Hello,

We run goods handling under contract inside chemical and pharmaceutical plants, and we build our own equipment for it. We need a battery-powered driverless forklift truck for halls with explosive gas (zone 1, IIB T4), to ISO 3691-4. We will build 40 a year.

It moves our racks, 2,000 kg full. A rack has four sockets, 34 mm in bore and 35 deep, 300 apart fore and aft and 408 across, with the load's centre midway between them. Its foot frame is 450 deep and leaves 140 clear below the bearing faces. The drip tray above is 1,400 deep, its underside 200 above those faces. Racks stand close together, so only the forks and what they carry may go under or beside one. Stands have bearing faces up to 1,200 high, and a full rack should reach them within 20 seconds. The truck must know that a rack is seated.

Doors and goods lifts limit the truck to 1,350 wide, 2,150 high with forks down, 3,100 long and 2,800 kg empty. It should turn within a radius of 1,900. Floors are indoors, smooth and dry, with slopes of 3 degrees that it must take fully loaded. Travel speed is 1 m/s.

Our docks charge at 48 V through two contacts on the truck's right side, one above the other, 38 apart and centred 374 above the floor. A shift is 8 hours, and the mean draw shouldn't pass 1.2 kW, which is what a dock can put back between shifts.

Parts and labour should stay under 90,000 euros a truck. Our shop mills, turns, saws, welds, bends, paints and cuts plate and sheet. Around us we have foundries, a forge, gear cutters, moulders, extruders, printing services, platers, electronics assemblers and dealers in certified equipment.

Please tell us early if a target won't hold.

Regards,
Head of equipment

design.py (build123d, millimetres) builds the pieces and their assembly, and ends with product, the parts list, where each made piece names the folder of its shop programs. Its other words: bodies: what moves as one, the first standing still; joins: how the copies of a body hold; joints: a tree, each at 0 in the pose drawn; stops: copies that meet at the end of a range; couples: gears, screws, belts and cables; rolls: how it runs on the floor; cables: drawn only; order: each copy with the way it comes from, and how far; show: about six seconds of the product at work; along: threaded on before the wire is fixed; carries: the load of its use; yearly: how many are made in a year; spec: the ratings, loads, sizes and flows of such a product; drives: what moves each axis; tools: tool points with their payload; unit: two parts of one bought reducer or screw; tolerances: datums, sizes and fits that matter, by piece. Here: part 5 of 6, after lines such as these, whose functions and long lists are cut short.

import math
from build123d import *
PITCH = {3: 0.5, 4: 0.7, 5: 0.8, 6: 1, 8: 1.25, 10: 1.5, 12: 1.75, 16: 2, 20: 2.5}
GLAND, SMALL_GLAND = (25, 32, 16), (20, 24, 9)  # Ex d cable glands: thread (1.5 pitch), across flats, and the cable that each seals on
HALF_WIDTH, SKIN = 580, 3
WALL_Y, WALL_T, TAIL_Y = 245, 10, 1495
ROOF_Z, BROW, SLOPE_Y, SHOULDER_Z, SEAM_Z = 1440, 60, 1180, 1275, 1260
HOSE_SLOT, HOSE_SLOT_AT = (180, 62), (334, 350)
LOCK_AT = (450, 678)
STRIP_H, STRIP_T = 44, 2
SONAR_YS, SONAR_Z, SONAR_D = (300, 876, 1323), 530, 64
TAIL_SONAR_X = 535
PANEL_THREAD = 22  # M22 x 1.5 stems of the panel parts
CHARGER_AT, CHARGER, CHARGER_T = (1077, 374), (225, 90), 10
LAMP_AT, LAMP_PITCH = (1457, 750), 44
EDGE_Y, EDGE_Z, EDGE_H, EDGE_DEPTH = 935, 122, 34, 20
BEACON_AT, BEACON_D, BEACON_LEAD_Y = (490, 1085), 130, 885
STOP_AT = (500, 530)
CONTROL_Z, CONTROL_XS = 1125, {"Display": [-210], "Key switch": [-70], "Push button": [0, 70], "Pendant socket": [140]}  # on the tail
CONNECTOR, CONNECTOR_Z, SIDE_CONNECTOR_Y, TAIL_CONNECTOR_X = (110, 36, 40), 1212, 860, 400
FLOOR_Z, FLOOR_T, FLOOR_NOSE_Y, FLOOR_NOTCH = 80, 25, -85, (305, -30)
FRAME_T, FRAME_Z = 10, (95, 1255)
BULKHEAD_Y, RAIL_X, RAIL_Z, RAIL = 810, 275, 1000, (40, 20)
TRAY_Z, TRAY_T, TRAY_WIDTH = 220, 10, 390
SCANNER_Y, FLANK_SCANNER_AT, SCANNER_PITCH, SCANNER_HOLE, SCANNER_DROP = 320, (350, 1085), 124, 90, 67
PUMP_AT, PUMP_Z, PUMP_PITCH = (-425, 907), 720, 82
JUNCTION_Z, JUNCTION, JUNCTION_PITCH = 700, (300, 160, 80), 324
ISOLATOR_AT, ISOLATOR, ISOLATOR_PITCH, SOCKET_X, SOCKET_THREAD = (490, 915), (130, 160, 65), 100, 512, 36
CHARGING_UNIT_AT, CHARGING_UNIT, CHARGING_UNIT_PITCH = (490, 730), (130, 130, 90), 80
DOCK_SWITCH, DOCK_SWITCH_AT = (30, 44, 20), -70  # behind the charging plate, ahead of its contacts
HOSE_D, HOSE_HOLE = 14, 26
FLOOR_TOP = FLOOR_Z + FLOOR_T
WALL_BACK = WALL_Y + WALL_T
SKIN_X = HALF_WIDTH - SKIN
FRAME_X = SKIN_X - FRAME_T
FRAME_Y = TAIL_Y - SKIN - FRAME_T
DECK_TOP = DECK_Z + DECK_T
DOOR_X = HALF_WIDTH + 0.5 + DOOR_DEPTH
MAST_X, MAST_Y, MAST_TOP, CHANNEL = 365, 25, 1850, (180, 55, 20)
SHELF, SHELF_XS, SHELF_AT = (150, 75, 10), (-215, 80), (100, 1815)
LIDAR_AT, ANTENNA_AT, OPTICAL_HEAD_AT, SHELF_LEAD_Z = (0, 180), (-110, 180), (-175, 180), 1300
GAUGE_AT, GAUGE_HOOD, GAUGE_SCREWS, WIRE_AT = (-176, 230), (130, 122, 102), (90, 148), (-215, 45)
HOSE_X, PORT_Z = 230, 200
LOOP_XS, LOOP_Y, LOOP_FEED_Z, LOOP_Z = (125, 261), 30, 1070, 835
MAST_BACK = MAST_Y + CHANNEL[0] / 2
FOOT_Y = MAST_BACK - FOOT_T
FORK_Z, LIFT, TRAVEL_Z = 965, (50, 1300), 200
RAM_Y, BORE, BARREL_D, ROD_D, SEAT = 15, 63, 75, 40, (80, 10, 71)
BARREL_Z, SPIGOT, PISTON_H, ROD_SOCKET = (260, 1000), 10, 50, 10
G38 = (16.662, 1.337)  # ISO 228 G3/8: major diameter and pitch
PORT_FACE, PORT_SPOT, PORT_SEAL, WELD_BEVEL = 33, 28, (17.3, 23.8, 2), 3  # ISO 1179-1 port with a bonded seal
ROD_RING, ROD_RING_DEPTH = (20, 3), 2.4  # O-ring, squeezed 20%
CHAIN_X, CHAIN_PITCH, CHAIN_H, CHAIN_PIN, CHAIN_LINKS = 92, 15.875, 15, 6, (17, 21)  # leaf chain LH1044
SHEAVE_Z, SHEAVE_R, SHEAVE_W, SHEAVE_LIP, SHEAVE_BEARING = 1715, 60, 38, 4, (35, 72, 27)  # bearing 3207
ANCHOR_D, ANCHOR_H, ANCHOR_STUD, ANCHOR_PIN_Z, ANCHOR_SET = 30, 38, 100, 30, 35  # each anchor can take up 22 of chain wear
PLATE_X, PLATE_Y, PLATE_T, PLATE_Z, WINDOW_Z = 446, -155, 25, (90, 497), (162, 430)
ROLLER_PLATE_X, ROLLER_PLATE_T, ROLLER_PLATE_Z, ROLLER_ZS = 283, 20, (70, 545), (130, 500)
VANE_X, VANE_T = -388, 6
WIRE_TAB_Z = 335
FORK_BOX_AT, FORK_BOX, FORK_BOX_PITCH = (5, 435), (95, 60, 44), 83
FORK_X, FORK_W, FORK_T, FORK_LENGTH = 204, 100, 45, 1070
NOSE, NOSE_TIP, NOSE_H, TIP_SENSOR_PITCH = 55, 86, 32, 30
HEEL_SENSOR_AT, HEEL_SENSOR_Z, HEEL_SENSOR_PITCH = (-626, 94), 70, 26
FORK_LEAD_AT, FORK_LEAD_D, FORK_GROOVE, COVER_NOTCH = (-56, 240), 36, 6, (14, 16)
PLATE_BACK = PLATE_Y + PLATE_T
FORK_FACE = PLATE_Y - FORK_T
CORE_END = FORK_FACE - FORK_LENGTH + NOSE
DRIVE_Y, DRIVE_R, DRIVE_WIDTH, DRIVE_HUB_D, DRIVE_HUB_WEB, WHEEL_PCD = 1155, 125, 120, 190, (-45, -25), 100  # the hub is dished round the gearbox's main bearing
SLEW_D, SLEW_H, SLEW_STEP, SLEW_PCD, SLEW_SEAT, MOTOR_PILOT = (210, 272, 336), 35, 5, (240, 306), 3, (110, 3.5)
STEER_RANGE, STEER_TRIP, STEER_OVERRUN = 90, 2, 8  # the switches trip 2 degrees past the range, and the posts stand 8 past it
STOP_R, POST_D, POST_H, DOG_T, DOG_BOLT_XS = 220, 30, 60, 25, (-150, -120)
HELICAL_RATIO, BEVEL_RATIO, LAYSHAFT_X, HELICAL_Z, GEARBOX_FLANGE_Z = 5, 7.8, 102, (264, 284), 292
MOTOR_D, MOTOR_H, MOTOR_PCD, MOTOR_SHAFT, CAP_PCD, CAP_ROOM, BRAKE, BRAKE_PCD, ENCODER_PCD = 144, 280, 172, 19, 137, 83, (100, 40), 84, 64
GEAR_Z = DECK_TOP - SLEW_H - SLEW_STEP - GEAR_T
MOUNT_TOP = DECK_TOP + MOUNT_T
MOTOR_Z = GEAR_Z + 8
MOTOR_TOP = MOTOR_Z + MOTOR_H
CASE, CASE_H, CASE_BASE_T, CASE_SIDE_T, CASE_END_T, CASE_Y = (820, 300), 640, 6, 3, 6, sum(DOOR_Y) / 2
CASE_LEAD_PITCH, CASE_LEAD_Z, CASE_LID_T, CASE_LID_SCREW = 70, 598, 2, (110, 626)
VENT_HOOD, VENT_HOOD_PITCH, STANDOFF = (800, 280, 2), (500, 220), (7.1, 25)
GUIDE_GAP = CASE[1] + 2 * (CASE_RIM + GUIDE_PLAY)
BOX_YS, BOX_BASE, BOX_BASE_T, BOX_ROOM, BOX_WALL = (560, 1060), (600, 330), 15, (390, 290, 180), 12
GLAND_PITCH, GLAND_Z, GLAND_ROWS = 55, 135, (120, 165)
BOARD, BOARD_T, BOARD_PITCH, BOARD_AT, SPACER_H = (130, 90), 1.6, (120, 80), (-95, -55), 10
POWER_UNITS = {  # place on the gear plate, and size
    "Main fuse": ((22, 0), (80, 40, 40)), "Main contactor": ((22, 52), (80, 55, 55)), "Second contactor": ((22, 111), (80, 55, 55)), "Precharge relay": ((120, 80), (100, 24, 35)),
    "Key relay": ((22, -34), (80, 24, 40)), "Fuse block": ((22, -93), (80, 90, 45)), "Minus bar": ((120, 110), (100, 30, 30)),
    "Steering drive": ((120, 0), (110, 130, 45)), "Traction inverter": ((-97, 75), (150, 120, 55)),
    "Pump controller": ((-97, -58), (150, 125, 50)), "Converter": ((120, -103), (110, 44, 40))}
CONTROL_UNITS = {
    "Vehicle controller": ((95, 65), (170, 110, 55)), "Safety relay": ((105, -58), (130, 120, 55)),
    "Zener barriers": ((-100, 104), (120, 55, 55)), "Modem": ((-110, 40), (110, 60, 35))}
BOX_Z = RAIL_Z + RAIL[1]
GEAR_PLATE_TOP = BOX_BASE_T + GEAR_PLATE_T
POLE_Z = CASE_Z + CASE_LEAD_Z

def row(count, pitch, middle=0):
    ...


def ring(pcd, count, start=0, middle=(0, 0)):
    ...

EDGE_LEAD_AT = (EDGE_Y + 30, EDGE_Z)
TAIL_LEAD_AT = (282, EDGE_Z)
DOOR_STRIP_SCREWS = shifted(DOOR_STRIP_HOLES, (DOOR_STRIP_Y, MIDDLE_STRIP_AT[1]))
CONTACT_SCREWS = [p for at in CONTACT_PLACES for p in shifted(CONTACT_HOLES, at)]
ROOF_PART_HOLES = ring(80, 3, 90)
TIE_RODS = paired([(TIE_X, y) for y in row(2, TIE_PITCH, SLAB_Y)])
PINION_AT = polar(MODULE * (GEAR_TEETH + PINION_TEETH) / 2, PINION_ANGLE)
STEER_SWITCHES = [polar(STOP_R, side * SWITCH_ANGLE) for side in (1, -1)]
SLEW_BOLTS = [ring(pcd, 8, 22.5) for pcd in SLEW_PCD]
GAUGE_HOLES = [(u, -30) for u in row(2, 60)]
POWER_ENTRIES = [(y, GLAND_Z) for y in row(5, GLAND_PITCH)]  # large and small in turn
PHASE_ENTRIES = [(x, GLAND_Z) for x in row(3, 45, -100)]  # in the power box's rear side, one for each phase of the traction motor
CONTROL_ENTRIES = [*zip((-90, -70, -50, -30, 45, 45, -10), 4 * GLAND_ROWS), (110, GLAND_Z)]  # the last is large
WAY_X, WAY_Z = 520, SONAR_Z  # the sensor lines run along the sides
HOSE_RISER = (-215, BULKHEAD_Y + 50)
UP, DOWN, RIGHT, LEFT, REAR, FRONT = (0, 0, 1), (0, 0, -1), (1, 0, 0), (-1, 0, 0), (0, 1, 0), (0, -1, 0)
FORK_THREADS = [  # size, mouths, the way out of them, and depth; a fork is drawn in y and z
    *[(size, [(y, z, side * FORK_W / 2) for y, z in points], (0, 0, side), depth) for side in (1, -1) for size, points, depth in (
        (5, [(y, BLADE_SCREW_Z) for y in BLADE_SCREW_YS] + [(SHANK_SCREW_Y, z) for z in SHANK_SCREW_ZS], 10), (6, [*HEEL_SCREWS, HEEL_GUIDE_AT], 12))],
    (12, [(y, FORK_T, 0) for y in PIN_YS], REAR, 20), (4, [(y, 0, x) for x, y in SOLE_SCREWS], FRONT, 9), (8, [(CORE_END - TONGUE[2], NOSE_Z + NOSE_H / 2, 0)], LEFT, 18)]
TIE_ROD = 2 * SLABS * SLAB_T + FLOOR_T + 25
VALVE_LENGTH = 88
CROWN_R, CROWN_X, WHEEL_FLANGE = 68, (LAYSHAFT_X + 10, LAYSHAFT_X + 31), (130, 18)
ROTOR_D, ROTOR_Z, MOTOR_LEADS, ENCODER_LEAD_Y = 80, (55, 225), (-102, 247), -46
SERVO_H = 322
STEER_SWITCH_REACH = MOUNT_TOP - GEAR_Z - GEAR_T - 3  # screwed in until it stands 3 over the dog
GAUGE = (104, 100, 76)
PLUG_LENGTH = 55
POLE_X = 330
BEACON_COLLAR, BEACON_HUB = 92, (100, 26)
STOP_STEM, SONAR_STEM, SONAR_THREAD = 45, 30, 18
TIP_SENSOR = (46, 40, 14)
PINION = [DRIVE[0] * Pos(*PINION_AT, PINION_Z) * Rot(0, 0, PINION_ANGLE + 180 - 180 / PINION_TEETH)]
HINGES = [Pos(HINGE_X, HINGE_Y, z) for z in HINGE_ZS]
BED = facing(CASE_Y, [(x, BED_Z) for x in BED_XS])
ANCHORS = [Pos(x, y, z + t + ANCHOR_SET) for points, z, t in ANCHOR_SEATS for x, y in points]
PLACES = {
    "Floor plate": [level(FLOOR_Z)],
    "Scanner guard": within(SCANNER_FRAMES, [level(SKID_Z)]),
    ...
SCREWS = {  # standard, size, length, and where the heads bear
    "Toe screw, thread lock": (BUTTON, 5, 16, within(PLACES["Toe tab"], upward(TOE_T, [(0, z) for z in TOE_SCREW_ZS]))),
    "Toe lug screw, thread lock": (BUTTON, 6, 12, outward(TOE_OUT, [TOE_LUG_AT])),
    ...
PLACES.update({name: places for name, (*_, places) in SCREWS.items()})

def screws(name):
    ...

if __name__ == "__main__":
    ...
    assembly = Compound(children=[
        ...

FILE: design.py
        *screws("Door strip screw"),  # Door strip screw
        *screws("Hinge screw"),  # Hinge screw
        *screws("Lamp screw"),  # Lamp screw
        *screws("Charger screw"),  # Charger screw
        *screws("Contact screw"),  # Contact screw
        *screws("Roof screw, thread lock"),  # Roof screw, thread lock
        *screws("Lidar screw, thread lock"),  # Lidar screw, thread lock
        *screws("Hatch screw"),  # Hatch screw
        *screws("Hood screw, thread lock"),  # Hood screw, thread lock
    ])


# ---------------------------------------------------------------- the product
def each(*names):
    return [f"{name}-{k + 1}" for name in names for k in range(len(PLACES[name]))]


def some(name, *numbers):
    return [f"{name}-{k}" for k in numbers]


def half(name, which):
    """The first or the second half of a piece's copies: right and left, or control box and power box."""
    count = len(PLACES[name]) // 2
    return each(name)[which * count:(which + 1) * count]


def made(material, finish, *names):
    return {name: {"folder": name.lower().replace(" ", "_"), "material": material, "finish": finish} for name in names}


def thread(d, start, way, length, pitch=None, male=False):
    return {"male": male, "d": d, "pitch": pitch or PITCH[d], "from": list(start), "to": [a + b * length for a, b in zip(start, way)]}


def tapped(d, points, z, length, way=UP):
    return [thread(d, (u, v, z), way, length) for u, v in points]


def bought(name, grams, finish="black paint", material="steel", threads=None, **more):
    return {"bought": name, "grams": grams, "finish": finish, "material": material, **({"threads": threads} if threads else {}), **more}


S235, S355, C45, CRMO, STAINLESS = "mild steel S235", "structural steel S355", "steel C45", "alloy steel 42CrMo4", "stainless steel 304"
YELLOW, BLACK, GREY, BRIGHT, ZINC = "#f5b31a paint", "#1d2027 paint", "#85878a paint", "stainless steel", "zinc steel"
GEARBOX = "helical-bevel wheel gearbox 39:1, 650 N m, wheel load 2500 kg, tapered roller bearings with a 33113 under the tyre, lip seal"
MOTOR = "Ex d AC traction motor 48 V 1.5 kW, 5.5 N m at 2600 rpm, 3000 rpm at most"
SERVO = "Ex d servo gear motor 48 V 400 W, 65 N m at 50 rpm, with planetary gearbox 60:1 and two-channel absolute safety encoder, PL d"
BRAKE_NAME = "spring-applied brake 24 V 25 W, 16 N m"
SLEWING = "sealed four-point slewing bearing 210 x 336 x 43"
BEACON_NAME = "Ex d caged beacon with sounder 24 V 5 W"
CHAIN = "leaf chain LH1044 to ISO 4347, 15.875 pitch, 66.7 kN"  # six times the 11.2 kN in each
LOAD_TYRE, DRIVE_TYRE = (f"conductive polyurethane press-on tyre {size} on a steel band, 95 Shore A, for {load} kg at 4 km/h"
                         for size, load in (("230 x 110 x 160", 2400), ("250 x 120 x 190", 2600)))  # they carry 2300 laden and 2150 empty
BED_ROLLER = "steel conveyor roller 40 x 314 on ball bearings, 160 kg, with M8 spindle ends"
MAST_ROLLER = "sealed mast roller bearing 60 x 139.5 x 26, with a tread 32 wide, for 35 kN"
STEM = [thread(PANEL_THREAD, (0, 0, 0), DOWN, STOP_STEM, 1.5, True)]

PIECES = {
    **made(S355, YELLOW, "Floor plate", "Front wall", "Brace pad", "Side frame", "Rear frame", "Bulkhead", "Drive web", "Drive deck", "Box rail", "Battery tray", "Battery stop",
           "Leg plate", "Wheel guard", "Leg side", "Toe lug", "Stub axle", "Mast locator", "Cylinder seat"),
    **made(S235, YELLOW, "Battery guide", "Side panel", "Left panel", "Tail panel", "Roof", "Hood cheek", "Hatch rail", "Hatch"),
    **made(S355, BLACK, "Upright", "Left upright", "Mast foot", "Foot flange", "Jack lug", "Mast tie", "Mast head", "Lidar shelf", "End stop", "Cylinder stay", "Brace arm", "Brace rib",
           "Brace flange", "Cylinder base", "Cylinder barrel", "Barrel collar", "Carriage plate", "Roller plate", "Roller stub", "Chain lug", "End bar", "Switch vane", "Wire tab",
           "Backrest post", "Backrest bar", "Fork stop", "Heel bracket", "Mounting plate", "Stop dog", "Drive hub", "Battery clamp"),
    **made(S235, BLACK, "Mast cover", "Hub cap", "Ballast slab", "Upper slab", "Case base", "Case side", "Case end", "Case lead end", "Case lid", "Gear pan", "Gear guard", "Chain keeper"),
    **made(S235, "#2e333d paint", "Door"),
    **made(S235, "#6b665c paint", "Long strip", "Middle strip", "Door strip"),
    **made(S355, GREY, "Load hub", "Box base", "Box side", "Box end", "Control box end", "Box flange", "Box lid"),
    **made(S235, GREY, "Lid handle"),
    **made(S235, ZINC, "Wheel spacer", "Wheel keeper", "Pinion keeper", "Power plate", "Control plate", "Brace shim", "Keeper spacer"),
    **made(STAINLESS, BRIGHT, "Toe guard", "Left toe guard", "Gauge hood", "Guard face", "Guard rim", "Blade cladding", "Shank cladding", "Fork sole", "Fork nose", "Locating pin",
           "Heel cheek", "Heel cover"),
    **made(C45, "blackened steel", "Piston", "Sheave", "Steering gear", "Steering pinion", "Stop post"),
    **made(CRMO, "blackened steel", "Crosshead", "Chain anchor"),
    **made("hardened shaft steel", "chrome", "Piston rod"),
    **made("phosphor bronze", "bronze", "Rod guide", "Thrust pad"),
    **made("phenolic laminate", "#35d0a0 plastic", "Charging plate"),
    **made("copper", "copper", "Charging contact"),
    **made("FR4", "green", "IO board"),
    **made(S235, YELLOW, "Scanner guard", "Hood lug", "Hood foot"),
    **made(S355, BLACK, "Stay cap"),
    **made(S235, BLACK, "Louvre", "Vent hood"),
    **made(S355, GREY, "Gland side"),
    **made(STAINLESS, BRIGHT, "Toe tab"),
    **made("ABS V0", "black plastic", "Floor liner", "Side liner", "End liner", "Lead end liner", "Lid liner"),
    **{name: {"bought": f"{standard} M{size}x{length}", "finish": BRIGHT if size < 8 else ZINC} for name, (standard, size, length, _) in SCREWS.items()},
    **{name: {"bought": standard, "finish": ZINC} for name, standard in {
        "Tie rod": f"ROD M20x{TIE_ROD}", "Tie washer": "ISO7089 M20", "Tie nut": "ISO4032 M20", "Jack nut": "ISO4032 M16", "Anchor nut": "ISO4032 M16",
        "Anchor lock nut": "ISO4035 M16", "Charger nut": "ISO7040 M6", "Door strip nut": "ISO7040 M6", "Hood standoff": f"STANDOFF M5x{STANDOFF[1]}"}.items()},
    **{name: bought("heavy washer DIN 7349 17 x 40 x 6", 48, ZINC) for name in ("Brace washer", "Foot washer")},
    "Hood washer": bought("wide heavy washer 8.4 x 30 x 5", 26, ZINC),
    "Fork": bought("forged fork arm to ISO 2330, 100 x 45 x 1070, hooks ISO 2328 class 2, 1000 kg at 780", 56500, BLACK, CRMO,
                   [thread(size, mouth, [-v for v in way], depth) for size, mouths, way, depth in FORK_THREADS for mouth in mouths]),
    "Bed spindle": bought(BED_ROLLER, 370, "steel", threads=[thread(8, (0, 0, side * GUIDE_GAP / 2), (0, 0, -side), 15) for side in (1, -1)]),
    "Bed roller": bought(BED_ROLLER, 950, ZINC),
    "Rod O-ring": {"bought": "ORING {}x{}".format(*ROD_RING), "finish": "black rubber", "material": "rubber NBR"},
    "Port seal": bought("bonded seal washer G3/8", 3, ZINC),
    "Hose bush": bought("split rubber bush 26 x 18 x 25", 9, "black rubber", "rubber NBR"),
    "Chain pin": bought("hardened anchor pin with head, for leaf chain LH1044", 8, "blackened steel"),
    "Pin clip": {"bought": "DIN6799 5", "finish": "blackened steel"},
    "Cheek shoulder screw, thread lock": bought("shoulder screw DIN 923 M6 x 10, A2", 9, BRIGHT, STAINLESS, [thread(6, (0, 0, 0), DOWN, 9, male=True)]),
    "Load tyre band": bought(LOAD_TYRE, 2230, GREY),
    "Load tyre": bought(LOAD_TYRE, 2500, "#a9782f rubber", "TPU"),
    "Drive tyre band": bought(DRIVE_TYRE, 2880, GREY),
    "Drive tyre": bought(DRIVE_TYRE, 2540, "#a9782f rubber", "TPU"),
    "Wheel bearing inner ring": bought("ball bearing 6210-2RS 50 x 90 x 20", 170, "steel"),
    "Wheel bearing outer ring": bought("ball bearing 6210-2RS 50 x 90 x 20", 290, "steel"),
    "Sheave bearing inner ring": bought("double-row ball bearing 3207-2RS 35 x 72 x 27", 160, "steel"),
    "Sheave bearing outer ring": bought("double-row ball bearing 3207-2RS 35 x 72 x 27", 280, "steel"),
    "Mast roller inner ring": bought(MAST_ROLLER, 700, "steel"),
    "Mast roller": bought(MAST_ROLLER, 2300, "blackened steel"),
    "Journal circlip": bought("circlip DIN 471 35 x 1.5", 4, "blackened steel", "spring steel", flexible=True),
    "Sheave circlip": bought("circlip DIN 472 72 x 2.5", 18, "blackened steel", "spring steel", flexible=True),
    "Roller circlip": bought("circlip DIN 471 60 x 2", 13, "blackened steel", "spring steel", flexible=True),
    "Rod wiper": bought("rod wiper 40 x 48 x 7", 8, "black rubber", "rubber NBR"),
    "Piston seal": bought("polyurethane piston U-seal 63 x 53 x 7", 8, "blue rubber", "TPU"),
    "Guide ring": bought("split piston guide ring 63 x 60 x 15", 6, "brown plastic", "acetal (POM)", flexible=True),
    "Burst valve": bought("hose burst valve G3/8, 350 bar, with hose end", 220, ZINC, threads=[thread(G38[0], (0, 0, 0), DOWN, 14, G38[1], True)]),
    "Mast chain end": bought(CHAIN, 500, "blackened steel"),
    "Carriage chain end": bought(CHAIN, 620, "blackened steel"),
    "Static chain": bought("static drag chain with lug", 24, BRIGHT, STAINLESS),
    "Buffer": bought("rubber buffer 28 x 15 with M8 stud", 25, "black rubber", "rubber NBR", [thread(8, (0, 0, 0), DOWN, 16, male=True)]),
    "Height encoder": bought("Ex i draw-wire absolute encoder, 1500 mm, 8 V", 1100, threads=tapped(6, GAUGE_HOLES, 0, 13)),
    "Lift switch": bought("Ex i inductive limit switch, 15 mm, 8 V", 160, "black plastic", "PBT-GF30"),
    "Steering switch": bought("Ex i inductive limit switch M18 x 1, 8 V", 70, BRIGHT, threads=[thread(18, (0, 0, 0), DOWN, STEER_SWITCH_REACH, 1, True)]),
    "Fork junction box": bought("Ex i terminal box", 250, "black plastic", "PBT-GF30"),
    "Tip sensor": bought("Ex i photoelectric fork tip sensor 8 V", 45, "black plastic", "PBT-GF30"),
    "Heel sensor": bought("Ex i load sensor 8 V", 450, "#2b2c30 plastic", "PBT-GF30", tapped(5, [(x, 0) for x in row(2, HEEL_SENSOR_PITCH)], 0, 11)),
    "Slewing inner ring": bought(SLEWING, 6700, "steel", threads=tapped(10, SLEW_BOLTS[0], SLEW_H + SLEW_SEAT, 24 + SLEW_SEAT, DOWN)),
    "Slewing outer ring": bought(SLEWING, 7900, "steel"),
    "Steering servo": bought(SERVO, 11500),
    "Steering shaft": bought(SERVO, 1000, "steel", threads=tapped(8, [(0, 0)], 0.5, 18.5)),
    "Gearbox case": bought(GEARBOX, 39000, GREY, "cast iron", tapped(10, SLEW_BOLTS[1], GEAR_Z, 20, DOWN) + tapped(8, ring(MOTOR_PCD, 4, 45), MOTOR_Z, 16, DOWN)
                           + tapped(10, [(x, 0) for x in DOG_BOLT_XS], GEARBOX_FLANGE_Z, 18)),
    "Gearbox pinion": bought(GEARBOX, 100, "steel"),
    "Gearbox layshaft": bought(GEARBOX, 3900, "steel"),
    "Gearbox output": bought(GEARBOX, 7300, "steel", threads=tapped(12, ring(WHEEL_PCD, 6), DRIVE_HUB_WEB[1], WHEEL_FLANGE[1])),
    "Traction motor": bought(MOTOR, 25000, threads=tapped(6, ring(CAP_PCD, 4), MOTOR_H, 11, DOWN) + tapped(5, ring(BRAKE_PCD, 3), MOTOR_H, 12, DOWN)),
    "Traction rotor": bought(MOTOR, 7000, "steel"),
    "Motor cap": bought("flameproof brake and encoder cap, on the traction motor's certificate", 3200),
    "Brake": bought(BRAKE_NAME, 1700, ZINC, threads=tapped(3, ring(ENCODER_PCD, 2, 90), BRAKE[1], 7, DOWN)),
    "Brake disc": bought(BRAKE_NAME, 150, "steel"),
    "Motor encoder": bought("hollow-shaft two-channel safety encoder, PL d, 1024 lines, 5 V, with a second output for the inverter", 120, "black plastic", "PBT-GF30"),
    "Pump unit": bought("hydraulic power unit: Ex d DC motor 48 V 3 kW, gear pump 11.5 L/min 185 bar, 4 L tank, check, relief, holding and proportional lowering valves, pressure transducer", 42000,
                        threads=[thread(10, (x, BULKHEAD_Y + FRAME_T - PUMP_AT[1], 0), REAR, 20) for x in row(2, PUMP_PITCH)]),
    "Safety scanner": bought("Ex d safety laser scanner 24 V 6 W, PL d, with switched fields", 3200),
    "Navigation lidar": bought("Ex d 3D navigation lidar 24 V 10 W", 3500, threads=tapped(6, ROOF_PART_HOLES, 0, 12)),
    "Junction box": bought("Ex i terminal box", 2600, "blue plastic", "PBT-GF30"),
    "Connector": bought("Ex de keyed plug and socket, 60 V 10 A", 180, "black plastic", "PBT-GF30"),
    "Isolator": bought("Ex d battery isolator switch 48 V 350 A with fuse and socket", 4800, "red paint", threads=tapped(6, [(0, z) for z in row(2, ISOLATOR_PITCH)], 0, 13)
                       + [thread(SOCKET_THREAD, (SOCKET_X - ISOLATOR_AT[0], POLE_Z - ISOLATOR_AT[1], ISOLATOR[2]), DOWN, 24, 2)]),
    "Battery plug": bought("keyed two-pole flameproof plug 48 V 320 A", 600, "nickel", "brass", [thread(SOCKET_THREAD, (0, 0, 0), DOWN, 20, 2, True)]),
    "Charging unit": bought("Ex d charging unit 48 V 60 A: two-pole contactor with mirror contact and its coil on the dock's side, blocking diode, 63 A fuse", 3600, GREY, "aluminium",
                            tapped(6, [(0, z) for z in row(2, CHARGING_UNIT_PITCH)], 0, 13)),
    "Dock switch": bought("Ex m coded magnetic switch 48 V 0.5 A", 70, "black plastic", "PBT-GF30"),
    "Battery": bought("Ex e lead-acid traction battery 48 V 250 Ah, 24 cells", 345000, "black plastic", "PP"),
    "Cable gland": bought("Ex d cable gland M25 x 1.5, for cables of 11 to 20", 130, "nickel", "brass", [thread(GLAND[0], (0, 0, 0), DOWN, 12, 1.5, True)]),
    "Small gland": bought("Ex d cable gland M20 x 1.5, for cables of 6.5 to 14", 80, "nickel", "brass", [thread(SMALL_GLAND[0], (0, 0, 0), DOWN, 12, 1.5, True)]),
    "Stopping plug": bought("Ex d stopping plug M25 x 1.5", 85, "nickel", "brass", [thread(GLAND[0], (0, 0, 0), DOWN, 12, 1.5, True)]),
    "Main fuse": bought("main fuse 48 V 300 A in its holder", 200, "black plastic", "PBT-GF30"),
    **{name: bought("DC contactor 48 V 350 A with mirror contact, coil 24 V 8 W", 650, "black plastic", "PBT-GF30") for name in ("Main contactor", "Second contactor")},
    "Precharge relay": bought("precharge relay 48 V 5 A with a 22 ohm 50 W resistor, coil 24 V 2 W", 160, "aluminium", "aluminium"),
    "Key relay": bought("battery guard relay 48 V 10 A with a 10 A fuse and a key input, cuts off under 42 V", 140, "black plastic", "PBT-GF30"),
    "Fuse block": bought("fuse block 48 V with fuses of 160, 125 and 40 A", 380, "black plastic", "PBT-GF30"),
    "Pump controller": bought("DC pump controller 48 V 110 A, CANopen, with proportional valve driver", 1300, "aluminium", "aluminium"),
    "Minus bar": bought("insulated busbar terminal 48 V 350 A", 220, "black plastic", "PBT-GF30"),
    "Steering drive": bought("servo drive 48 V 30 A, CANopen", 600, "aluminium", "aluminium"),
    "Traction inverter": bought("AC traction inverter 48 V 150 A, CANopen, with brake output", 1700, "aluminium", "aluminium"),
    "Converter": bought("DC-DC converter 48 V to 24 V 240 W, fused", 450, "aluminium", "aluminium"),
    "Vehicle controller": bought("AGV navigation controller 24 V 25 W", 1100, "aluminium", "aluminium"),
    "Safety relay": bought("configurable safety controller 24 V 5 W, PL e, ten two-channel inputs, two encoder inputs, with contactor read-back, reset and field switching", 680, "yellow plastic", "PA6"),
    "Zener barriers": bought("rack of Zener barriers 24 V to 8 V", 600, "blue plastic", "PA6"),
    "Modem": bought("optical and WLAN data modem 24 V 5 W", 350, "aluminium", "aluminium"),
    "Board spacer": bought("hexagon spacer M3 x 10, male and female", 2, "brass", "brass", [thread(3, (0, 0, 0), DOWN, 4, male=True), thread(3, (0, 0, SPACER_H), DOWN, 6)]),
    "Hood plug": bought("blanking plug 24", 3, "#f5b31a plastic", "LDPE"),
    "Roof grommet": bought("cable grommet 14 x 9", 2, "black rubber", "rubber NBR"),
    "Slot trim": bought("rubber edge trim for 10 plate", 35, "black rubber", "rubber NBR"),
    "Hinge leaf": bought("cabinet hinge 92", 170),
    "Hinge wing": bought("cabinet hinge 92", 50),
    "Door lock": bought("cabinet handle lock with cam", 180, "chrome", "zinc", [thread(PANEL_THREAD, (0, 0, 0), DOWN, 20, 1.5, True)]),
    "Door latch": bought("cabinet handle lock with cam", 170, "chrome", "zinc"),
    "Door cam": bought("cabinet handle lock with cam", 35, ZINC),
    "Door gasket": bought("self-adhesive cellular rubber strip 10 x 13", 60, "black rubber", "rubber EPDM"),
    "Sonar": bought("Ex i ultrasonic sensor 0.2 to 3 m, 8 V", 110, "white plastic", "PBT-GF30", [thread(PANEL_THREAD, (0, 0, 0), DOWN, SONAR_THREAD, 1.5, True)]),
    "Stop button": bought("Ex de emergency stop button, two contacts 24 V", 140, "#8e1420 plastic", "PA6", STEM),
    "Display": bought("Ex m text display 24 V 1 W", 320, "black plastic", "PC", STEM),
    "Key switch": bought("Ex de key switch 48 V, three poles: off, by hand, automatic", 120, "black plastic", "PA6", STEM),
    "Push button": bought("Ex de push button 24 V", 90, "blue plastic", "PA6", STEM),  # start, and reset
    "Pendant socket": bought("Ex de socket 24 V for the hand pendant, with cap", 140, "nickel", "brass", STEM),
    "Antenna": bought("Ex antenna 2.4 and 5 GHz", 130, "black plastic", "PC", STEM),
    "Optical head": bought("Ex op is optical data head 24 V 2 W", 260, "black plastic", "PC", STEM),
    "Panel nut": bought("lock nut M22 x 1.5", 12, "nickel", "brass", [thread(PANEL_THREAD, (0, 0, 0), UP, 6, 1.5)]),
    "Status lamp": bought("Ex m three-colour LED lamp 24 V 1 W", 30, "#3b2f18 plastic", "PC"),
    "Side safety edge": bought("antistatic safety edge switch 34 x 20, 560 long", 380, "#4a3630 rubber", "rubber NBR"),
    "Tail safety edge": bought("antistatic safety edge switch 34 x 20, 1200 long", 820, "#4a3630 rubber", "rubber NBR"),
    "Beacon base": bought(BEACON_NAME, 1700, "white paint", threads=tapped(6, ROOF_PART_HOLES, 0, 12) + [thread(SMALL_GLAND[0], (0, -BEACON_HUB[0], BEACON_HUB[1]), REAR, 16, 1.5)]),
    "Beacon dome": bought(BEACON_NAME, 450, "#ff5a4d plastic", "glass"),
    "Beacon cage": bought(BEACON_NAME, 200, "white paint"),
}
PIECES["Lid bolt"]["bought"] += " class 10.9"
PIECES["Floor plate"]["threads"] = tapped(20, TIE_RODS, 0, FLOOR_T)
PIECES["Locating pin"]["threads"] = [thread(12, (0, 0, -4), DOWN, 13, male=True)]
PIECES["Chain anchor"]["threads"] = [thread(16, (0, 0, -5), DOWN, ANCHOR_STUD - 5, male=True)]

BODIES = {
    "frame": [],
    "carriage": each("Carriage plate", "Roller plate", "Roller stub", "Mast roller inner ring", "Roller circlip", "Thrust pad", "Chain lug", "End bar", "Switch vane", "Wire tab",
                     "Fork junction box", "Backrest post", "Backrest bar", "Guard face", "Guard rim", "Fork", "Fork stop", "Blade cladding", "Shank cladding", "Fork nose", "Fork sole", "Sole screw, thread lock", "Tip sensor",
                     "Locating pin", "Heel cheek", "Heel cover", "Heel bracket", "Heel sensor", "Carriage chain end", "Fork stop screw", "Post screw", "Guard screw, thread lock", "Cladding screw, thread lock",
                     "Cheek screw, thread lock", "Cheek shoulder screw, thread lock", "Nose screw, thread lock", "Tip sensor screw", "Heel sensor screw", "Fork box screw")
    + [copy for name in ("Chain anchor", "Anchor nut", "Anchor lock nut", "Chain pin", "Pin clip") for copy in half(name, 1)],
    "ram": each("Piston", "Piston seal", "Guide ring", "Rod O-ring", "Piston rod", "Piston screw, thread lock", "Crosshead", "Crosshead screw, thread lock", "Sheave bearing inner ring", "Journal circlip",
                "Keeper spacer", "Chain keeper"),
    **{f"sheave {k}": [f"{name}-{k}" for name in ("Sheave", "Sheave bearing outer ring", "Sheave circlip")] for k in (1, 2)},
    **{f"roller {k}": some("Mast roller", k) for k in (1, 2, 3, 4)},
    **{f"load wheel {k}": [f"{name}-{k}" for name in ("Load hub", "Load tyre band", "Load tyre", "Hub cap")] + some("Wheel bearing outer ring", k, k + 2) + half("Hub cap screw, thread lock", k - 1) for k in (1, 2)},
    "steering": each("Slewing outer ring", "Steering gear", "Gearbox case", "Stop dog", "Traction motor", "Brake", "Motor encoder", "Motor cap", "Outer ring screw, thread lock", "Dog screw, thread lock",
                     "Motor screw, thread lock", "Brake screw, thread lock", "Encoder screw", "Motor cap screw"),
    "pinion": each("Steering pinion", "Steering shaft", "Pinion keeper", "Pinion screw, thread lock"),
    "drive wheel": each("Gearbox output", "Drive hub", "Drive tyre band", "Drive tyre", "Wheel bolt, thread lock"),
    "layshaft": each("Gearbox layshaft"),
    "rotor": each("Traction rotor", "Gearbox pinion", "Brake disc"),
    **{f"bed roller {k}": [copy] for k, copy in enumerate(each("Bed roller"), 1)},
    "door": each("Door", "Door gasket", "Door strip", "Door strip screw", "Door strip nut", "Hinge wing", "Door lock") + each("Panel nut")[-1:],
    "latch": each("Door latch", "Door cam"),
}


def joined(how, first, *others):
    return [[first, other, how] for other in others]


def pairs(how, first, second):
    return [[a, b, how] for a, b in zip(first, second)]


BOX_SIDES, BOX_ENDS = [some("Box side", 1, 2), ["Box side-3", "Gland side-1"]], [each("Control box end"), each("Box end")]
JOINS = [  # welds are MIG fillets on the steel work and TIG on sheet and stainless
    *joined("weld", "Floor plate-1", *each("Leg plate", "Front wall", "Bulkhead", "Drive web", "Rear frame", "Side frame", "Mast locator", "Cylinder seat", "Scanner guard")),
    *joined("weld", "Front wall-1", *each("Leg plate", "Brace pad", "Side frame", "Box rail", "Wheel guard", "Leg side")),
    *joined("weld", "Bulkhead-1", *each("Leg plate", "Drive web", "Drive deck", "Side frame", "Box rail")),
    *joined("weld", "Rear frame-1", *each("Drive web", "Drive deck", "Side frame", "Box rail")),
    *joined("weld", "Drive deck-1", *each("Drive web")),
    *joined("weld", "Battery tray-1", *each("Leg plate", "Battery guide", "Battery stop")),
    *pairs("weld", each("Leg plate"), each("Stub axle")), *pairs("weld", each("Leg plate"), each("Wheel guard")), *pairs("weld", each("Wheel guard", "Leg side"), each("Leg side", "Toe lug")),
    *[join for upright in each("Upright", "Left upright") for join in joined("weld", upright, *each("Mast foot", "Mast tie", "Mast head"))],
    *pairs("weld", each("Mast tie", "Mast foot", "Mast head", "Upright", "Left upright"), each("Cylinder stay", "Foot flange", "Lidar shelf", "Jack lug")),
    *pairs("weld", each("Upright", "Left upright"), each("Brace arm")), *pairs("weld", each("Brace arm"), each("Brace flange")),
    *pairs("weld", each("Brace arm"), each("Brace rib")), *pairs("weld", each("Brace flange"), each("Brace rib")),
    *joined("weld", "Cylinder barrel-1", "Cylinder base-1", "Barrel collar-1"),
    *joined("weld", "Carriage plate-1", *each("Roller plate", "Chain lug", "End bar", "Switch vane")),
    *joined("weld", "Roller plate-1", *half("Roller stub", 0)), *joined("weld", "Roller plate-2", *half("Roller stub", 1), "Wire tab-1"),
    *joined("weld", "Backrest bar-1", *each("Backrest post")), *joined("weld", "Guard face-1", *each("Guard rim")),
    *pairs("weld", each("Heel cover"), each("Heel cheek")[::2]), *pairs("weld", each("Toe guard", "Left toe guard"), each("Toe tab")),
    *joined("weld", "Case base-1", *each("Case side", "Case end", "Case lead end")),
    *[join for k, side in enumerate(each("Case side")) for join in joined("weld", side, *each("Case end", "Case lead end"), *half("Louvre", 1 - k))],
    *[join for k in (0, 1) for plate in each("Box base")[k::2] + each("Box flange")[k::2] for join in joined("weld", plate, *BOX_SIDES[k], *BOX_ENDS[k])],
    *[join for k in (0, 1) for side in BOX_SIDES[k] for join in joined("weld", side, *BOX_ENDS[k])],
    *[join for k, lid in enumerate(each("Box lid")) for join in joined("weld", lid, *half("Lid handle", k))],
    *joined("weld", "Gear pan-1", *each("Gear guard")), *joined("weld", "Roof-1", *each("Hood cheek", "Hatch rail")), *joined("weld", "Door-1", *each("Hinge wing")),
    *[join for k in (0, 1) for wall, name in (("Side frame", "Hood lug"), ("Hood cheek", "Hood foot")) for join in joined("weld", each(wall)[k], *half(name, k))],
    *joined("glue", "Door-1", "Door gasket-1"),
    *pairs("glue", each("Case base", "Case side", "Case end", "Case lead end", "Case lid"), each("Floor liner", "Side liner", "End liner", "Lead end liner", "Lid liner")),  # with beads of elastic sealant, which let the liners grow
    *joined("press", "Case lid-1", *each("Hood standoff")),
    *pairs("press", each("Load hub", "Drive hub"), each("Load tyre band", "Drive tyre band")),
    *pairs("press", 2 * each("Load hub"), each("Wheel bearing outer ring")),
    *pairs("press", each("Sheave"), each("Sheave bearing outer ring")),
    *pairs("press", each("Roller stub"), each("Thrust pad")),
    *pairs("press", each("Mast foot", "Bulkhead", "Drive deck"), each("Hose bush")),
    *pairs("snap", each("Hood cheek"), each("Hood plug")),
    *joined("press", "Rod guide-1", "Rod wiper-1"),
    *joined("press", "Traction rotor-1", "Gearbox pinion-1"),  # the gearbox comes with its pinion loose; it is pressed on over the key, up to the shoulder, with the rotor's bare tail on the anvil
    *joined("rests", "Battery-1", "Floor liner-1"),
]


def spot(place):
    return [round(v, 3) for v in place.position]


def hinge(name, on, at, axis, moves=None, **more):
    return {"name": name, "type": "hinge", "on": on, "moves": moves or name, "at": list(at), "axis": list(axis), **more}


LIFT_RANGE = [z - FORK_Z for z in LIFT]
JOINTS = [
    {"name": "lift", "type": "slide", "on": "frame", "moves": "carriage", "at": [0, MAST_Y, FORK_Z + ROLLER_ZS[0]], "axis": list(UP), "range": LIFT_RANGE},
    {"name": "ram", "type": "slide", "on": "frame", "moves": "ram", "at": [0, RAM_Y, BARREL_Z[1]], "axis": list(UP), "range": [z / 2 for z in LIFT_RANGE]},
    *[hinge(f"sheave {k + 1}", "ram", spot(place), RIGHT) for k, place in enumerate(PLACES["Sheave"])],
    *[hinge(f"roller {k + 1}", "carriage", spot(place), RIGHT) for k, place in enumerate(PLACES["Mast roller"])],
    *[hinge(f"load wheel {k + 1}", "frame", spot(place), RIGHT) for k, place in enumerate(PLACES["Load hub"])],
    hinge("steering", "frame", (0, DRIVE_Y, DECK_TOP - SLEW_H / 2), UP, range=[-STEER_RANGE, STEER_RANGE]),
    hinge("pinion", "frame", spot(PINION[0]), UP),
    hinge("traction", "steering", (0, DRIVE_Y, DRIVE_R), RIGHT, "drive wheel"),
    hinge("layshaft", "steering", (LAYSHAFT_X, DRIVE_Y, HELICAL_Z[0]), UP),
    hinge("rotor", "steering", (0, DRIVE_Y, MOTOR_Z), UP),
    *[hinge(f"bed roller {k + 1}", "frame", spot(place), REAR) for k, place in enumerate(BED)],
    hinge("latch", "door", (DOOR_X, *LOCK_AT), RIGHT, range=[0, 90], holds_by=["Door latch-1", "Door lock-1"]),
    hinge("door", "frame", spot(HINGES[0]), UP, range=[0, 110], after={"latch": 90}, holds_by=["Door cam-1", "Side frame-1"]),
]


def run(d, *corners, finish="black rubber", on="frame"):
    """A cable through its corners, bent to 3.3 diameters. A corner is (x, y, z), or (x, y, z, body)."""
    spots, bodies = [Vector(c[:3]) for c in corners], [c[3] if len(c) == 4 else on for c in corners]
    ways = [(b - a).normalized() for a, b in zip(spots, spots[1:])]
    through = [(bodies[0], spots[0], ways[0])]
    for corner, body, before, after in zip(spots[1:], bodies[1:], ways, ways[1:]):
        reach = max(3.3 * d, 12) * math.tan(math.radians(before.get_angle(after)) / 2)
        through += [(body, corner - before * reach, before), (body, corner + after * reach, after)]
    through.append((bodies[-1], spots[-1], ways[-1]))
    through = [p for p, q in zip(through, through[1:] + [None]) if q is None or (q[1] - p[1]).length > 2]
    return {"d": d, "finish": finish, "through": [[body, [round(v, 2) for v in at], [round(v, 4) for v in way]] for body, at, way in through]}


UNITS = {**{name: (BOX_YS[1], *unit) for name, unit in POWER_UNITS.items()}, **{name: (BOX_YS[0], *unit) for name, unit in CONTROL_UNITS.items()},
         "IO board": (BOX_YS[0], BOARD_AT, (*BOARD, SPACER_H + BOARD_T))}


def terminal(name, dx=0, dy=0):
    middle, (x, y), size = UNITS[name]
    return (x + dx, middle + y + dy, BOX_Z + GEAR_PLATE_TOP + size[2])


def gland_of(name, gland):
    """The y and z of an entry of the box that the unit stands in."""
    y, z = (POWER_ENTRIES if name in POWER_UNITS else CONTROL_ENTRIES)[gland]
    return UNITS[name][0] + y, BOX_Z + z


def entry(x, gland, name, dx=0, dy=0):
    """From x outside a box through one of its glands, and down to a unit, dy out of the gland's line."""
    (y, z), (tx, _, tz) = gland_of(name, gland), terminal(name, dx)
    return [(x, y, z), *[(tx, y, z)] * bool(dy), (tx, y + dy, z), (tx, y + dy, tz)]


def lead(d, way, x, gland, name, dx=0, dy=0, **more):
    """A cable along its way, and then in at x: it first comes level with the gland, or in line with it, if the way hasn't done so."""
    (y, z), last = gland_of(name, gland), way[-1]
    return run(d, *way, *[(x, last[1], z)] * (last[1] != y and last[2] != z), *entry(x, gland, name, dx, dy), **more)


def jumper(d, start, end, rise=0, finish="red rubber"):
    top = max(start[2], end[2]) + max(3.3 * d, 12) + 3 + rise
    return run(d, start, (*start[:2], top), (*end[:2], top), end, finish=finish)


def sensor_line(*corners):
    return run(6, *corners, finish="black rubber")


def off_motor(dx, dy, top):
    """Up from the traction motor's terminal box, over its cap, and on up beside the steering axis, where the cable twists."""
    y = DRIVE_Y + MOTOR_LEADS[0] + dy
    return [(dx, y, MOTOR_Z + MOTOR_LEADS[1], "steering"), (dx, y, 720, "steering"), (dx, DRIVE_Y + dy, 820, "steering"), (dx, DRIVE_Y + dy, top)]


def chain(x):
    ends = [spot(place)[2] + ANCHOR_PIN_Z + links * CHAIN_PITCH for place, links in zip(ANCHORS[::2], CHAIN_LINKS)]
    return {"d": CHAIN_H, "finish": "blackened steel", "through": [
        ["frame", [x, RAM_Y + SHEAVE_R, ends[0]], UP], ["ram", [x, RAM_Y + SHEAVE_R, SHEAVE_Z], UP], ["ram", [x, RAM_Y, SHEAVE_Z + SHEAVE_R], FRONT],
        ["ram", [x, RAM_Y - SHEAVE_R, SHEAVE_Z], DOWN], ["carriage", [x, RAM_Y - SHEAVE_R, ends[1]], DOWN]]}


def side_lines(s):
    """The ultrasonic heads of one side in a chain, and its safety edge. They pass under the battery tray, clear of the doorway."""
    stem, x, (first, second, third) = s * (HALF_WIDTH - SONAR_STEM), s * WAY_X, SONAR_YS
    over, under, low, gap = SONAR_Z + 4, SONAR_Z - 4, TRAY_Z - 40, BULKHEAD_Y - 25
    (edge_y, _), inboard, tail, front = EDGE_LEAD_AT, s * (WAY_X - 18), FRAME_Y - 55, WALL_BACK + 60
    edge_y -= 3.5
    return [sensor_line((s * JUNCTION[0] / 2, first, JUNCTION_Z - 50), (x, first, JUNCTION_Z - 50), (x, first, over), (stem, first, over)),
            sensor_line((stem, first, under), (x, first, under), (x, first, low), (x, gap, low), (x, gap, under), (x, second, under), (stem, second, under)),
            sensor_line((stem, second, over), (x, second, over), (x, third, over), (stem, third, over)),
            sensor_line((stem, third, under), (x, third, under), (x, tail - 50, under), (s * TAIL_SONAR_X, tail, under), (s * TAIL_SONAR_X, TAIL_Y - SONAR_STEM, under)),
            sensor_line((s * HALF_WIDTH, edge_y, EDGE_Z), (inboard, edge_y, EDGE_Z), (inboard, edge_y, 430), (inboard, gap, 430), (inboard, gap, low), (inboard, front, low),
                        (inboard, front, 580), (s * 130, front, 580), (s * 130, front, JUNCTION_LOW))]


def fork_lines(s):
    """From the carriage's junction box through its plate: one lead into the heel housing, and one down the fork's groove, over the sole, to the tip sensor."""
    x, box_x, box_y, lead_z = s * FORK_X, ROLLER_PLATE_X - FORK_BOX[2], FORK_BOX_AT[0] - 20, FORK_Z + FORK_LEAD_AT[1] + 5
    groove_x, groove_y, under = x - (FORK_W - FORK_GROOVE) / 2, PLATE_Y - FORK_GROOVE / 2, FORK_Z + FORK_GROOVE / 2
    notch, sensor_z, tip_y = (x - (FORK_W - COVER_NOTCH[0]) / 2, FORK_FACE - 9), FORK_Z + HEEL_SENSOR_Z + 50, CORE_END - NOSE / 2 + 5
    tip_way, heel_way = ([(box_x, box_y, z), (box_x - 30, box_y, z), (box_x - 30, PLATE_BACK + 30, z), (out, PLATE_BACK + 30, z), (out, PLATE_BACK + 30, lead_z)]
                         for out, z in zip((groove_x, groove_x - 17), row(2, 10, FORK_Z + FORK_BOX_AT[1] - 7 - 10 * s)))
    return [run(5, *heel_way, (groove_x - 17, notch[1], lead_z), (*notch, lead_z - 17), (*notch, sensor_z), (x, HEEL_SENSOR_AT[0] + 120, sensor_z), (x, HEEL_SENSOR_AT[0] + 20, sensor_z), on="carriage"),
            run(5, *tip_way, (groove_x, groove_y, lead_z), (groove_x, groove_y, under), (groove_x, tip_y, under), (x - TIP_SENSOR[0] / 2, tip_y, under), on="carriage")]

def fork_loop():
    """A flexing cable for the forks' four sensors, from junction box to junction box. It hangs in a free loop that rises half as far as the forks."""
    (feed, rise), y = LOOP_XS, BEHIND_WALL + 10
    cable = run(THIN, (feed, y, JUNCTION_HIGH), (feed, y, LOOP_FEED_Z), (feed, LOOP_Y, LOOP_FEED_Z), (feed, LOOP_Y, LOOP_Z, "ram"))
    cable["through"] += [["ram", [feed + LOOP_R, LOOP_Y, LOOP_Z - LOOP_R], RIGHT], ["ram", [rise, LOOP_Y, LOOP_Z], UP],
                         ["carriage", [rise, LOOP_Y, FORK_Z + FORK_BOX_AT[1] - FORK_BOX[1] / 2], UP]]
    return cable


def shelf_line(at, z, y, x, gland, name, dx):
    """Down from the shelf behind the mast, through the front wall, and round the control box's lid."""
    return lead(THIN, [(*at, z), (*at, SHELF_LEAD_Z), (at[0], y, SHELF_LEAD_Z), (x, y, SHELF_LEAD_Z), (x, gland_of(name, gland)[0], SHELF_LEAD_Z)], x, gland, name, dx)


JUNCTION_LOW, JUNCTION_HIGH = JUNCTION_Z - JUNCTION[1] / 2, JUNCTION_Z + JUNCTION[1] / 2
ISOLATOR_LOW, ISOLATOR_HIGH = ISOLATOR_AT[1] - ISOLATOR[1] / 2, ISOLATOR_AT[1] + ISOLATOR[1] / 2
GAP_Y, SLOT_Z = BULKHEAD_Y - 32, HOSE_SLOT_AT[1]
STEER_SWITCH_X, STEER_SWITCH_Y = STEER_SWITCHES[0]
DOOR_STUD = (DOOR_X + STRIP_T - 12, *DOOR_STRIP_SCREWS[1])
SERVO_TOP = (PINION_AT[0], DRIVE_Y + PINION_AT[1], MOUNT_TOP + SERVO_H)
BEHIND_MAST, BEHIND_WALL = (MAST_BACK + WALL_Y) / 2 - 10, WALL_BACK + 45
LOOP_R = (LOOP_XS[1] - LOOP_XS[0]) / 2
THICK, THIN = GLAND[2], SMALL_GLAND[2]
PUMP_TOP, VALVE_Y = PUMP_Z + 345, PUMP_AT[1] + 135
CONNECTOR_X, CONNECTOR_TOP, CONNECTOR_LOW = FRAME_X - CONNECTOR[2] / 2, CONNECTOR_Z + CONNECTOR[1] / 2, CONNECTOR_Z - CONNECTOR[1] / 2
STEM_Y, STEM_XS, STEM_Z = TAIL_Y - STOP_STEM, sum(CONTROL_XS.values(), []), ROOF_Z - STOP_STEM
ENCODER_LEAD_Z = MOTOR_TOP + BRAKE[1] + 16
CHARGING_SIDE, CHARGING_BACK, CHARGING_Z = CHARGING_UNIT_AT[0] - CHARGING_UNIT[0] / 2, BULKHEAD_Y + FRAME_T + CHARGING_UNIT[2], CHARGING_UNIT_AT[1]
DOCK_SWITCH_Y, FLANK_LEAD = CHARGER_AT[0] + DOCK_SWITCH_AT, (FLANK_SCANNER_AT[0] + 43, FLANK_SCANNER_AT[1] + 25)
PHASE_Y, INVERTER_Y, UNDER_GLANDS = BOX_YS[1] + 270, BOX_YS[1] + 80, BOX_Z + 55

# Rails: 48 V from the battery on 70 mm2, 290 A at the peak, through plug, fused isolator, 300 A main fuse and two contactors in series to the fuse block, and from there
# to the traction inverter (150 A peak, fused 160), the pump controller (110 A, fused 125) and the steering drive (30 A, fused 40). The second contactor shuts first; the
# precharge relay then fills the controllers through its resistor, and the main contactor follows. 48 V 10 A from the main fuse through the key relay to the converter:
# one pole of the key, over panel cable and link, holds that relay in, so that nothing draws with the key off or the battery under 42 V. 24 V 10 A from the converter,
# over the link cable, to controller, safety relay, I/O board, modem, scanners and lidar; 8 V Ex i from the Zener barriers, over the trunk, to the junction box.
# Charging: 48 V 50 A on 16 mm2 from the contacts through the charging unit's diode, contactor and 63 A fuse to the isolator. The dock's own voltage feeds that contactor's
# coil, through the dock switch: the contacts are dead away from the dock, and a flat or keyed-off truck charges. Its mirror contact keeps the truck standing until it has opened.
# Traction motor: inverter, three leads of 35 mm2 (170 A); its brake and encoder: inverter, brake cable. Steering servo and encoder: steering drive, their two cables.
# Pump motor: pump controller, two leads; proportional lowering valve and pressure transducer: pump controller, valve cable. Both ways the lift ramps down to a creep.
# Holding valve, beacon and status lamps: I/O board, their cables; the precharge relay's coil: I/O board, over the link. Optical head and antenna: modem, their cables.
# Stop buttons (in series), the three scanners, safety edges, key switch, reset button and the mirror contacts of all three contactors: safety relay, which drops both
# contactors and the brake over the link, and the supply of holding valve and precharge relay. It reads speed, direction and steering angle over cables of its own from
# both safety encoders, switches the scanners' fields by them, and stops the truck over 0.3 m/s forks first, or with the forks under the lower lift switch, where they
# shade the scanners. Start button, display and pendant socket share the panel cable, and are passed on to the vehicle controller.
# Lidar: vehicle controller. Ultrasonic heads, limit switches, height encoder, tip and heel sensors: junction box, barriers, vehicle controller.
# The lift switches mark 105 and 1230, where the controller checks the height encoder; the encoder ends the lift, and stops and relief valve back it up.
# The pressure transducer weighs the load: over 165 bar the lift stops, and under 8 bar, when the forks have landed and the chains go slack, the lowering does.
# The earth straps lie under screws of their own, and each cover is bonded by its screws; all of them bear on masked metal.
CABLES = [
    chain(CHAIN_X), chain(-CHAIN_X),
    run(HOSE_D, (PORT_FACE + PORT_SEAL[2] + VALVE_LENGTH, RAM_Y, PORT_Z), (HOSE_X, RAM_Y, PORT_Z), (HOSE_X, BEHIND_MAST, PORT_Z), (370, BEHIND_MAST, SLOT_Z), (370, BEHIND_WALL + 35, SLOT_Z), (290, BEHIND_WALL + 35, PORT_Z), (HOSE_RISER[0], 610, PORT_Z),
        (*HOSE_RISER, PORT_Z), (*HOSE_RISER, PUMP_Z), (PUMP_AT[0] + 80, HOSE_RISER[1], PUMP_Z), finish="#4a1418 rubber"),  # compact two-wire hose DN6, 400 bar, for bends of 45
    {"d": 1.5, "finish": "steel", "through": [["frame", [*WIRE_AT, GAUGE_AT[1] + GAUGE[1] / 2], UP], ["carriage", [*WIRE_AT, FORK_Z + WIRE_TAB_Z + VANE_T], UP]]},  # draw wire
    *[run(THICK, (POLE_X + 11, y, POLE_Z), (x, y, POLE_Z), (x, BULKHEAD_Y - ISOLATOR[2] - PLUG_LENGTH, POLE_Z), finish=finish)
      for x, y, finish in zip(row(2, 28, SOCKET_X), row(2, CASE_LEAD_PITCH, CASE_Y)[::-1], ("red rubber", "black rubber"))],  # battery to its plug
    lead(THICK, [(480, GAP_Y, ISOLATOR_HIGH)], 480, 2, "Main fuse", 18, finish="red rubber"),
    lead(THICK, [(520, GAP_Y, ISOLATOR_HIGH)], 520, 4, "Minus bar", 26),
    *[run(THIN, (FRAME_X + 5, CHARGER_AT[0] + u, CHARGER_AT[1] + v), (x, CHARGER_AT[0] + u, CHARGER_AT[1] + v), (x, CHARGER_AT[0] + u, CHARGING_Z - 30), (x, CHARGING_BACK, CHARGING_Z - 30), finish=finish)
      for (u, v), x, finish in zip(CONTACT_SCREWS[::2], (535, 500), ("red rubber", "black rubber"))],  # charging contacts
    *[run(THIN, (CHARGING_SIDE, 850, z), (370, 850, z), (370, GAP_Y, z), (x, GAP_Y, z), (x, GAP_Y, ISOLATOR_LOW), finish=finish)
      for z, x, finish in ((CHARGING_Z + 25, 460, "red rubber"), (CHARGING_Z, 490, "black rubber"))],  # charging unit to isolator
    run(6, (SKIN_X - DOCK_SWITCH[2], DOCK_SWITCH_Y, CHARGER_AT[1]), (470, DOCK_SWITCH_Y, CHARGER_AT[1]), (470, DOCK_SWITCH_Y, CHARGING_Z), (470, CHARGING_BACK, CHARGING_Z)),  # dock switch
    lead(THIN, [(CHARGING_SIDE, 885, CHARGING_Z + 50), (355, 885, CHARGING_Z + 50)], 355, 5, "Safety relay", 15, -75),  # the charging contactor's mirror contact
    jumper(12, terminal("Main fuse", -18, -8), terminal("Main contactor", 18, 16)),
    jumper(12, terminal("Main contactor", -19, -14), terminal("Second contactor", 18, 14)),
    jumper(12, terminal("Second contactor", -19, 14), terminal("Fuse block", -2, 34), 22),
    jumper(10, terminal("Fuse block", -20, 10), terminal("Traction inverter", 50, -45)),
    jumper(8, terminal("Fuse block", -17, -15), terminal("Pump controller", 42, -42)),
    jumper(6, terminal("Fuse block", 18, 36), terminal("Steering drive", -30, -35)),
    jumper(10, terminal("Minus bar", -28, -5), terminal("Traction inverter", 54, -12), 45, "black rubber"),
    jumper(8, terminal("Minus bar", -14, -6), terminal("Pump controller", 27, 48), 66, "black rubber"),
    jumper(6, terminal("Minus bar", 0, -6), terminal("Steering drive", -5, 50), finish="black rubber"),
    jumper(4, terminal("Main fuse", 2, -14), terminal("Key relay", -22, -4)),
    jumper(4, terminal("Key relay", 5), terminal("Converter", -30, 15), 25),
    jumper(4, terminal("Minus bar", 12, -10), terminal("Key relay", 32, 7), finish="black rubber"),
    jumper(4, terminal("Main fuse", 22, 15), terminal("Precharge relay", -30, -6)),
    jumper(4, terminal("Precharge relay", -32, 4), terminal("Second contactor", 22, -18)),
    jumper(4, terminal("Minus bar", 9, 8), terminal("Converter", -8, 15), 30, "black rubber"),
    jumper(4, terminal("Vehicle controller", -60, -40), terminal("IO board", 55, 10), finish="grey rubber"),
    jumper(4, terminal("Vehicle controller", 0, -45), terminal("Safety relay", -25), finish="grey rubber"),
    jumper(4, terminal("Vehicle controller", -60, 40), terminal("Zener barriers", 35, 8), finish="grey rubber"),
    jumper(4, terminal("Vehicle controller", -60, -5), terminal("Modem", 32, -12), finish="grey rubber"),
    jumper(4, terminal("Vehicle controller", -42, -45), terminal("IO board", 55, -22), 8),
    jumper(4, terminal("Safety relay", -25, -12), terminal("IO board", 55, -6), finish="grey rubber"),
    jumper(4, terminal("Zener barriers", 35, -14), terminal("Safety relay", -40, 35), 16, "grey rubber"),  # safety edges
    run(THICK, *reversed(entry(330, 0, "Converter", 20)), *entry(330, 7, "Vehicle controller", 45)),
    *[jumper(4, terminal("Converter", *start), terminal(unit, *at), rise, "grey rubber") for start, unit, at, rise in (
        ((-22, 15), "Main contactor", (22, -20), 75), ((-15, 15), "Second contactor", (22, -8), 85), ((12, 15), "Precharge relay", (12, 0), 0), ((-36, 8), "Key relay", (20, 0), 0),
        ((-36, -16), "Pump controller", (20, -56), 0), ((-36, 0), "Traction inverter", (10, -40), 80), ((2, 15), "Steering drive", (2, -40), 0))],
    run(THICK, (PUMP_AT[0] + 20, PUMP_AT[1] + 33, PUMP_TOP), (PUMP_AT[0] + 20, PUMP_AT[1] + 33, BOX_Z + GLAND_Z), *entry(-300, 0, "Pump controller", -43), finish="red rubber"),
    lead(THICK, [(PUMP_AT[0] - 20, PUMP_AT[1], PUMP_TOP)], PUMP_AT[0] - 20, 2, "Pump controller", -43),
    lead(THIN, [(PUMP_AT[0] + 55, gland_of("Pump controller", 1)[0], PUMP_Z + 18)], PUMP_AT[0] + 55, 1, "Pump controller", -43),  # valve cable
    lead(THIN, [(PUMP_AT[0], VALVE_Y, PUMP_Z + 23), (PUMP_AT[0], VALVE_Y, 800), (-528, VALVE_Y, 800)], -528, 0, "IO board", -55),  # holding valve
    *[run(THICK, *off_motor(dx, -8, 960), (x, PHASE_Y, 960), (x, PHASE_Y, BOX_Z + z), (x, INVERTER_Y, BOX_Z + z), (x, INVERTER_Y, terminal("Traction inverter")[2]), finish="orange rubber")
      for dx, (x, z) in zip(row(3, 24), PHASE_ENTRIES)],  # traction motor
    lead(THIN, [*off_motor(12, 14, 905), (-120, DRIVE_Y + 14, 905), (-370, gland_of("Traction inverter", 3)[0], 905)], -370, 3, "Traction inverter", -45),  # brake cable
    lead(THIN, [*off_motor(-12, 14, 885), (-120, DRIVE_Y + 14, 885), (-325, 850, 885), (-325, 850, UNDER_GLANDS), (-325, gland_of("Safety relay", 6)[0], UNDER_GLANDS)], -325, 6, "Safety relay", -5),  # speed
    run(4, (0, DRIVE_Y - 26, ENCODER_LEAD_Z), (0, DRIVE_Y + ENCODER_LEAD_Y, ENCODER_LEAD_Z), (0, DRIVE_Y + ENCODER_LEAD_Y, MOTOR_Z + ROTOR_Z[1]), on="steering"),  # inside the motor
    *[lead(THIN, [(SERVO_TOP[0] + dx, *SERVO_TOP[1:]), (SERVO_TOP[0] + dx, SERVO_TOP[1], z), (x, gland_of("Steering drive", gland)[0], z)], x, gland, "Steering drive", 25)
      for dx, z, x, gland in ((15, 960, 380, 3), (-15, 940, 350, 1))],  # steering motor, steering encoder
    lead(THIN, [(SERVO_TOP[0], SERVO_TOP[1] + 25, SERVO_TOP[2]), (SERVO_TOP[0], SERVO_TOP[1] + 25, 985), (415, 1160, 985), (415, 1160, UNDER_GLANDS), (415, gland_of("Safety relay", 6)[0], UNDER_GLANDS)],
         415, 6, "Safety relay", 35),  # steering angle
    # The cables of hood and tail panel end in the three connectors on the frame
    run(THIN, (BEACON_AT[0], BEACON_AT[1] - BEACON_HUB[0] + 16, ROOF_Z + BEACON_HUB[1]), (BEACON_AT[0], BEACON_LEAD_Y, ROOF_Z + BEACON_HUB[1]), (BEACON_AT[0], BEACON_LEAD_Y, 1370),
        (BEACON_AT[0], SLOPE_Y, 1370), (-CONNECTOR_X, SLOPE_Y, 1370), (-CONNECTOR_X, SIDE_CONNECTOR_Y, 1370), (-CONNECTOR_X, SIDE_CONNECTOR_Y, CONNECTOR_TOP)),
    lead(THIN, [(CONNECTOR[2] - FRAME_X, SIDE_CONNECTOR_Y, CONNECTOR_Z), (-480, SIDE_CONNECTOR_Y, CONNECTOR_Z)], -480, 2, "IO board", -55),  # beacon
    run(7, (-STOP_AT[0], STOP_AT[1], STEM_Z), (-STOP_AT[0], STOP_AT[1], 1350), (-STOP_AT[0], BEHIND_WALL, 1350), (STOP_AT[0] - 5, BEHIND_WALL, 1350), (STOP_AT[0] - 5, STOP_AT[1], 1350),
        (STOP_AT[0] - 5, STOP_AT[1], STEM_Z)),
    run(THIN, (STOP_AT[0] + 5, STOP_AT[1], STEM_Z), (STOP_AT[0] + 5, STOP_AT[1], 1330), (CONNECTOR_X, SIDE_CONNECTOR_Y, 1330), (CONNECTOR_X, SIDE_CONNECTOR_Y, CONNECTOR_TOP)),
    lead(THIN, [(CONNECTOR_X, SIDE_CONNECTOR_Y, CONNECTOR_LOW)], CONNECTOR_X, 2, "Safety relay", 35),  # stop buttons
    *[run(4, (a + 5, STEM_Y, CONTROL_Z), (a + 5, STEM_Y - 25, CONTROL_Z), (b - 5, STEM_Y - 25, CONTROL_Z), (b - 5, STEM_Y, CONTROL_Z)) for a, b in zip(STEM_XS, STEM_XS[1:])],
    run(THIN, (STEM_XS[-1] + 5, STEM_Y, CONTROL_Z), (STEM_XS[-1] + 5, STEM_Y - 45, CONTROL_Z), (TAIL_CONNECTOR_X - 15, STEM_Y - 45, CONTROL_Z), (TAIL_CONNECTOR_X - 15, STEM_Y - 45, CONNECTOR_Z),
        (TAIL_CONNECTOR_X - 15, FRAME_Y - CONNECTOR[2], CONNECTOR_Z)),
    lead(THIN, [(TAIL_CONNECTOR_X + 15, FRAME_Y - CONNECTOR[2], CONNECTOR_Z), (TAIL_CONNECTOR_X + 15, gland_of("Safety relay", 3)[0], CONNECTOR_Z)], 320, 3, "Safety relay", 35),  # panel cable
    run(4, (HALF_WIDTH, *LAMP_AT), (530, *LAMP_AT), (530, LAMP_AT[0] + 5, 965), (-WAY_X, LAMP_AT[0] + 5, 965), (-WAY_X, LAMP_AT[0], LAMP_AT[1] - 5), (-HALF_WIDTH, LAMP_AT[0], LAMP_AT[1] - 5)),
    lead(THIN, [(-HALF_WIDTH, LAMP_AT[0], LAMP_AT[1] + 2.5), (-536, LAMP_AT[0], LAMP_AT[1] + 2.5), (-536, LAMP_AT[0], BOX_Z + GLAND_ROWS[1]), (-505, 1380, BOX_Z + GLAND_ROWS[1])], -505, 3, "IO board", -55),  # status lamps
    shelf_line(LIDAR_AT, SHELF_AT[1], 330, 380, 4, "Vehicle controller", 45),
    shelf_line(ANTENNA_AT, SHELF_AT[1] - STOP_STEM, 345, -340, 5, "Modem", 5),
    shelf_line(OPTICAL_HEAD_AT, SHELF_AT[1] - STOP_STEM, 315, -380, 4, "Modem", -30),
    lead(THIN, [(50, SCANNER_Y + 25, FLOOR_TOP + 20), (440, SCANNER_Y + 25, FLOOR_TOP + 20)], 440, 0, "Safety relay", 35),  # front scanner
    lead(THIN, [(FLANK_LEAD[0], FLANK_LEAD[1], FLOOR_TOP + 20), (450, FLANK_LEAD[1], FLOOR_TOP + 20)], 450, 1, "Safety relay", 35),  # right scanner
    lead(THIN, [(-FLANK_LEAD[0], FLANK_LEAD[1], FLOOR_TOP + 20), (-462, FLANK_LEAD[1], FLOOR_TOP + 20), (-462, FLANK_LEAD[1], UNDER_GLANDS + 25), (-462, gland_of("Safety relay", 1)[0], UNDER_GLANDS + 25)],
         -462, 1, "Safety relay", -5),  # left scanner
    lead(THICK, [(-40, BEHIND_WALL + 7, JUNCTION_HIGH), (-40, BEHIND_WALL + 7, 900), (-400, BEHIND_WALL + 7, 900), (-400, BEHIND_WALL + 7, 1045), (-400, gland_of("Zener barriers", 7)[0], 1045)],
         -400, 7, "Zener barriers", -30, finish="blue rubber"),  # trunk
    *side_lines(1), *side_lines(-1),
    sensor_line((TAIL_LEAD_AT[0], TAIL_Y, EDGE_Z), (TAIL_LEAD_AT[0], EDGE_LEAD_AT[0] + 3.5, EDGE_Z), (HALF_WIDTH, EDGE_LEAD_AT[0] + 3.5, EDGE_Z)),  # the tail's safety edge, in series with the right one
    sensor_line((GAUGE_AT[0], FOOT_Y, PORT_Z), (GAUGE_AT[0], WALL_Y - 30, PORT_Z), (150, WALL_Y - 30, 235), (290, WALL_Y - 30, SLOT_Z), (290, BEHIND_WALL, SLOT_Z), (90, BEHIND_WALL, 520), (90, BEHIND_WALL, JUNCTION_LOW)),  # height encoder
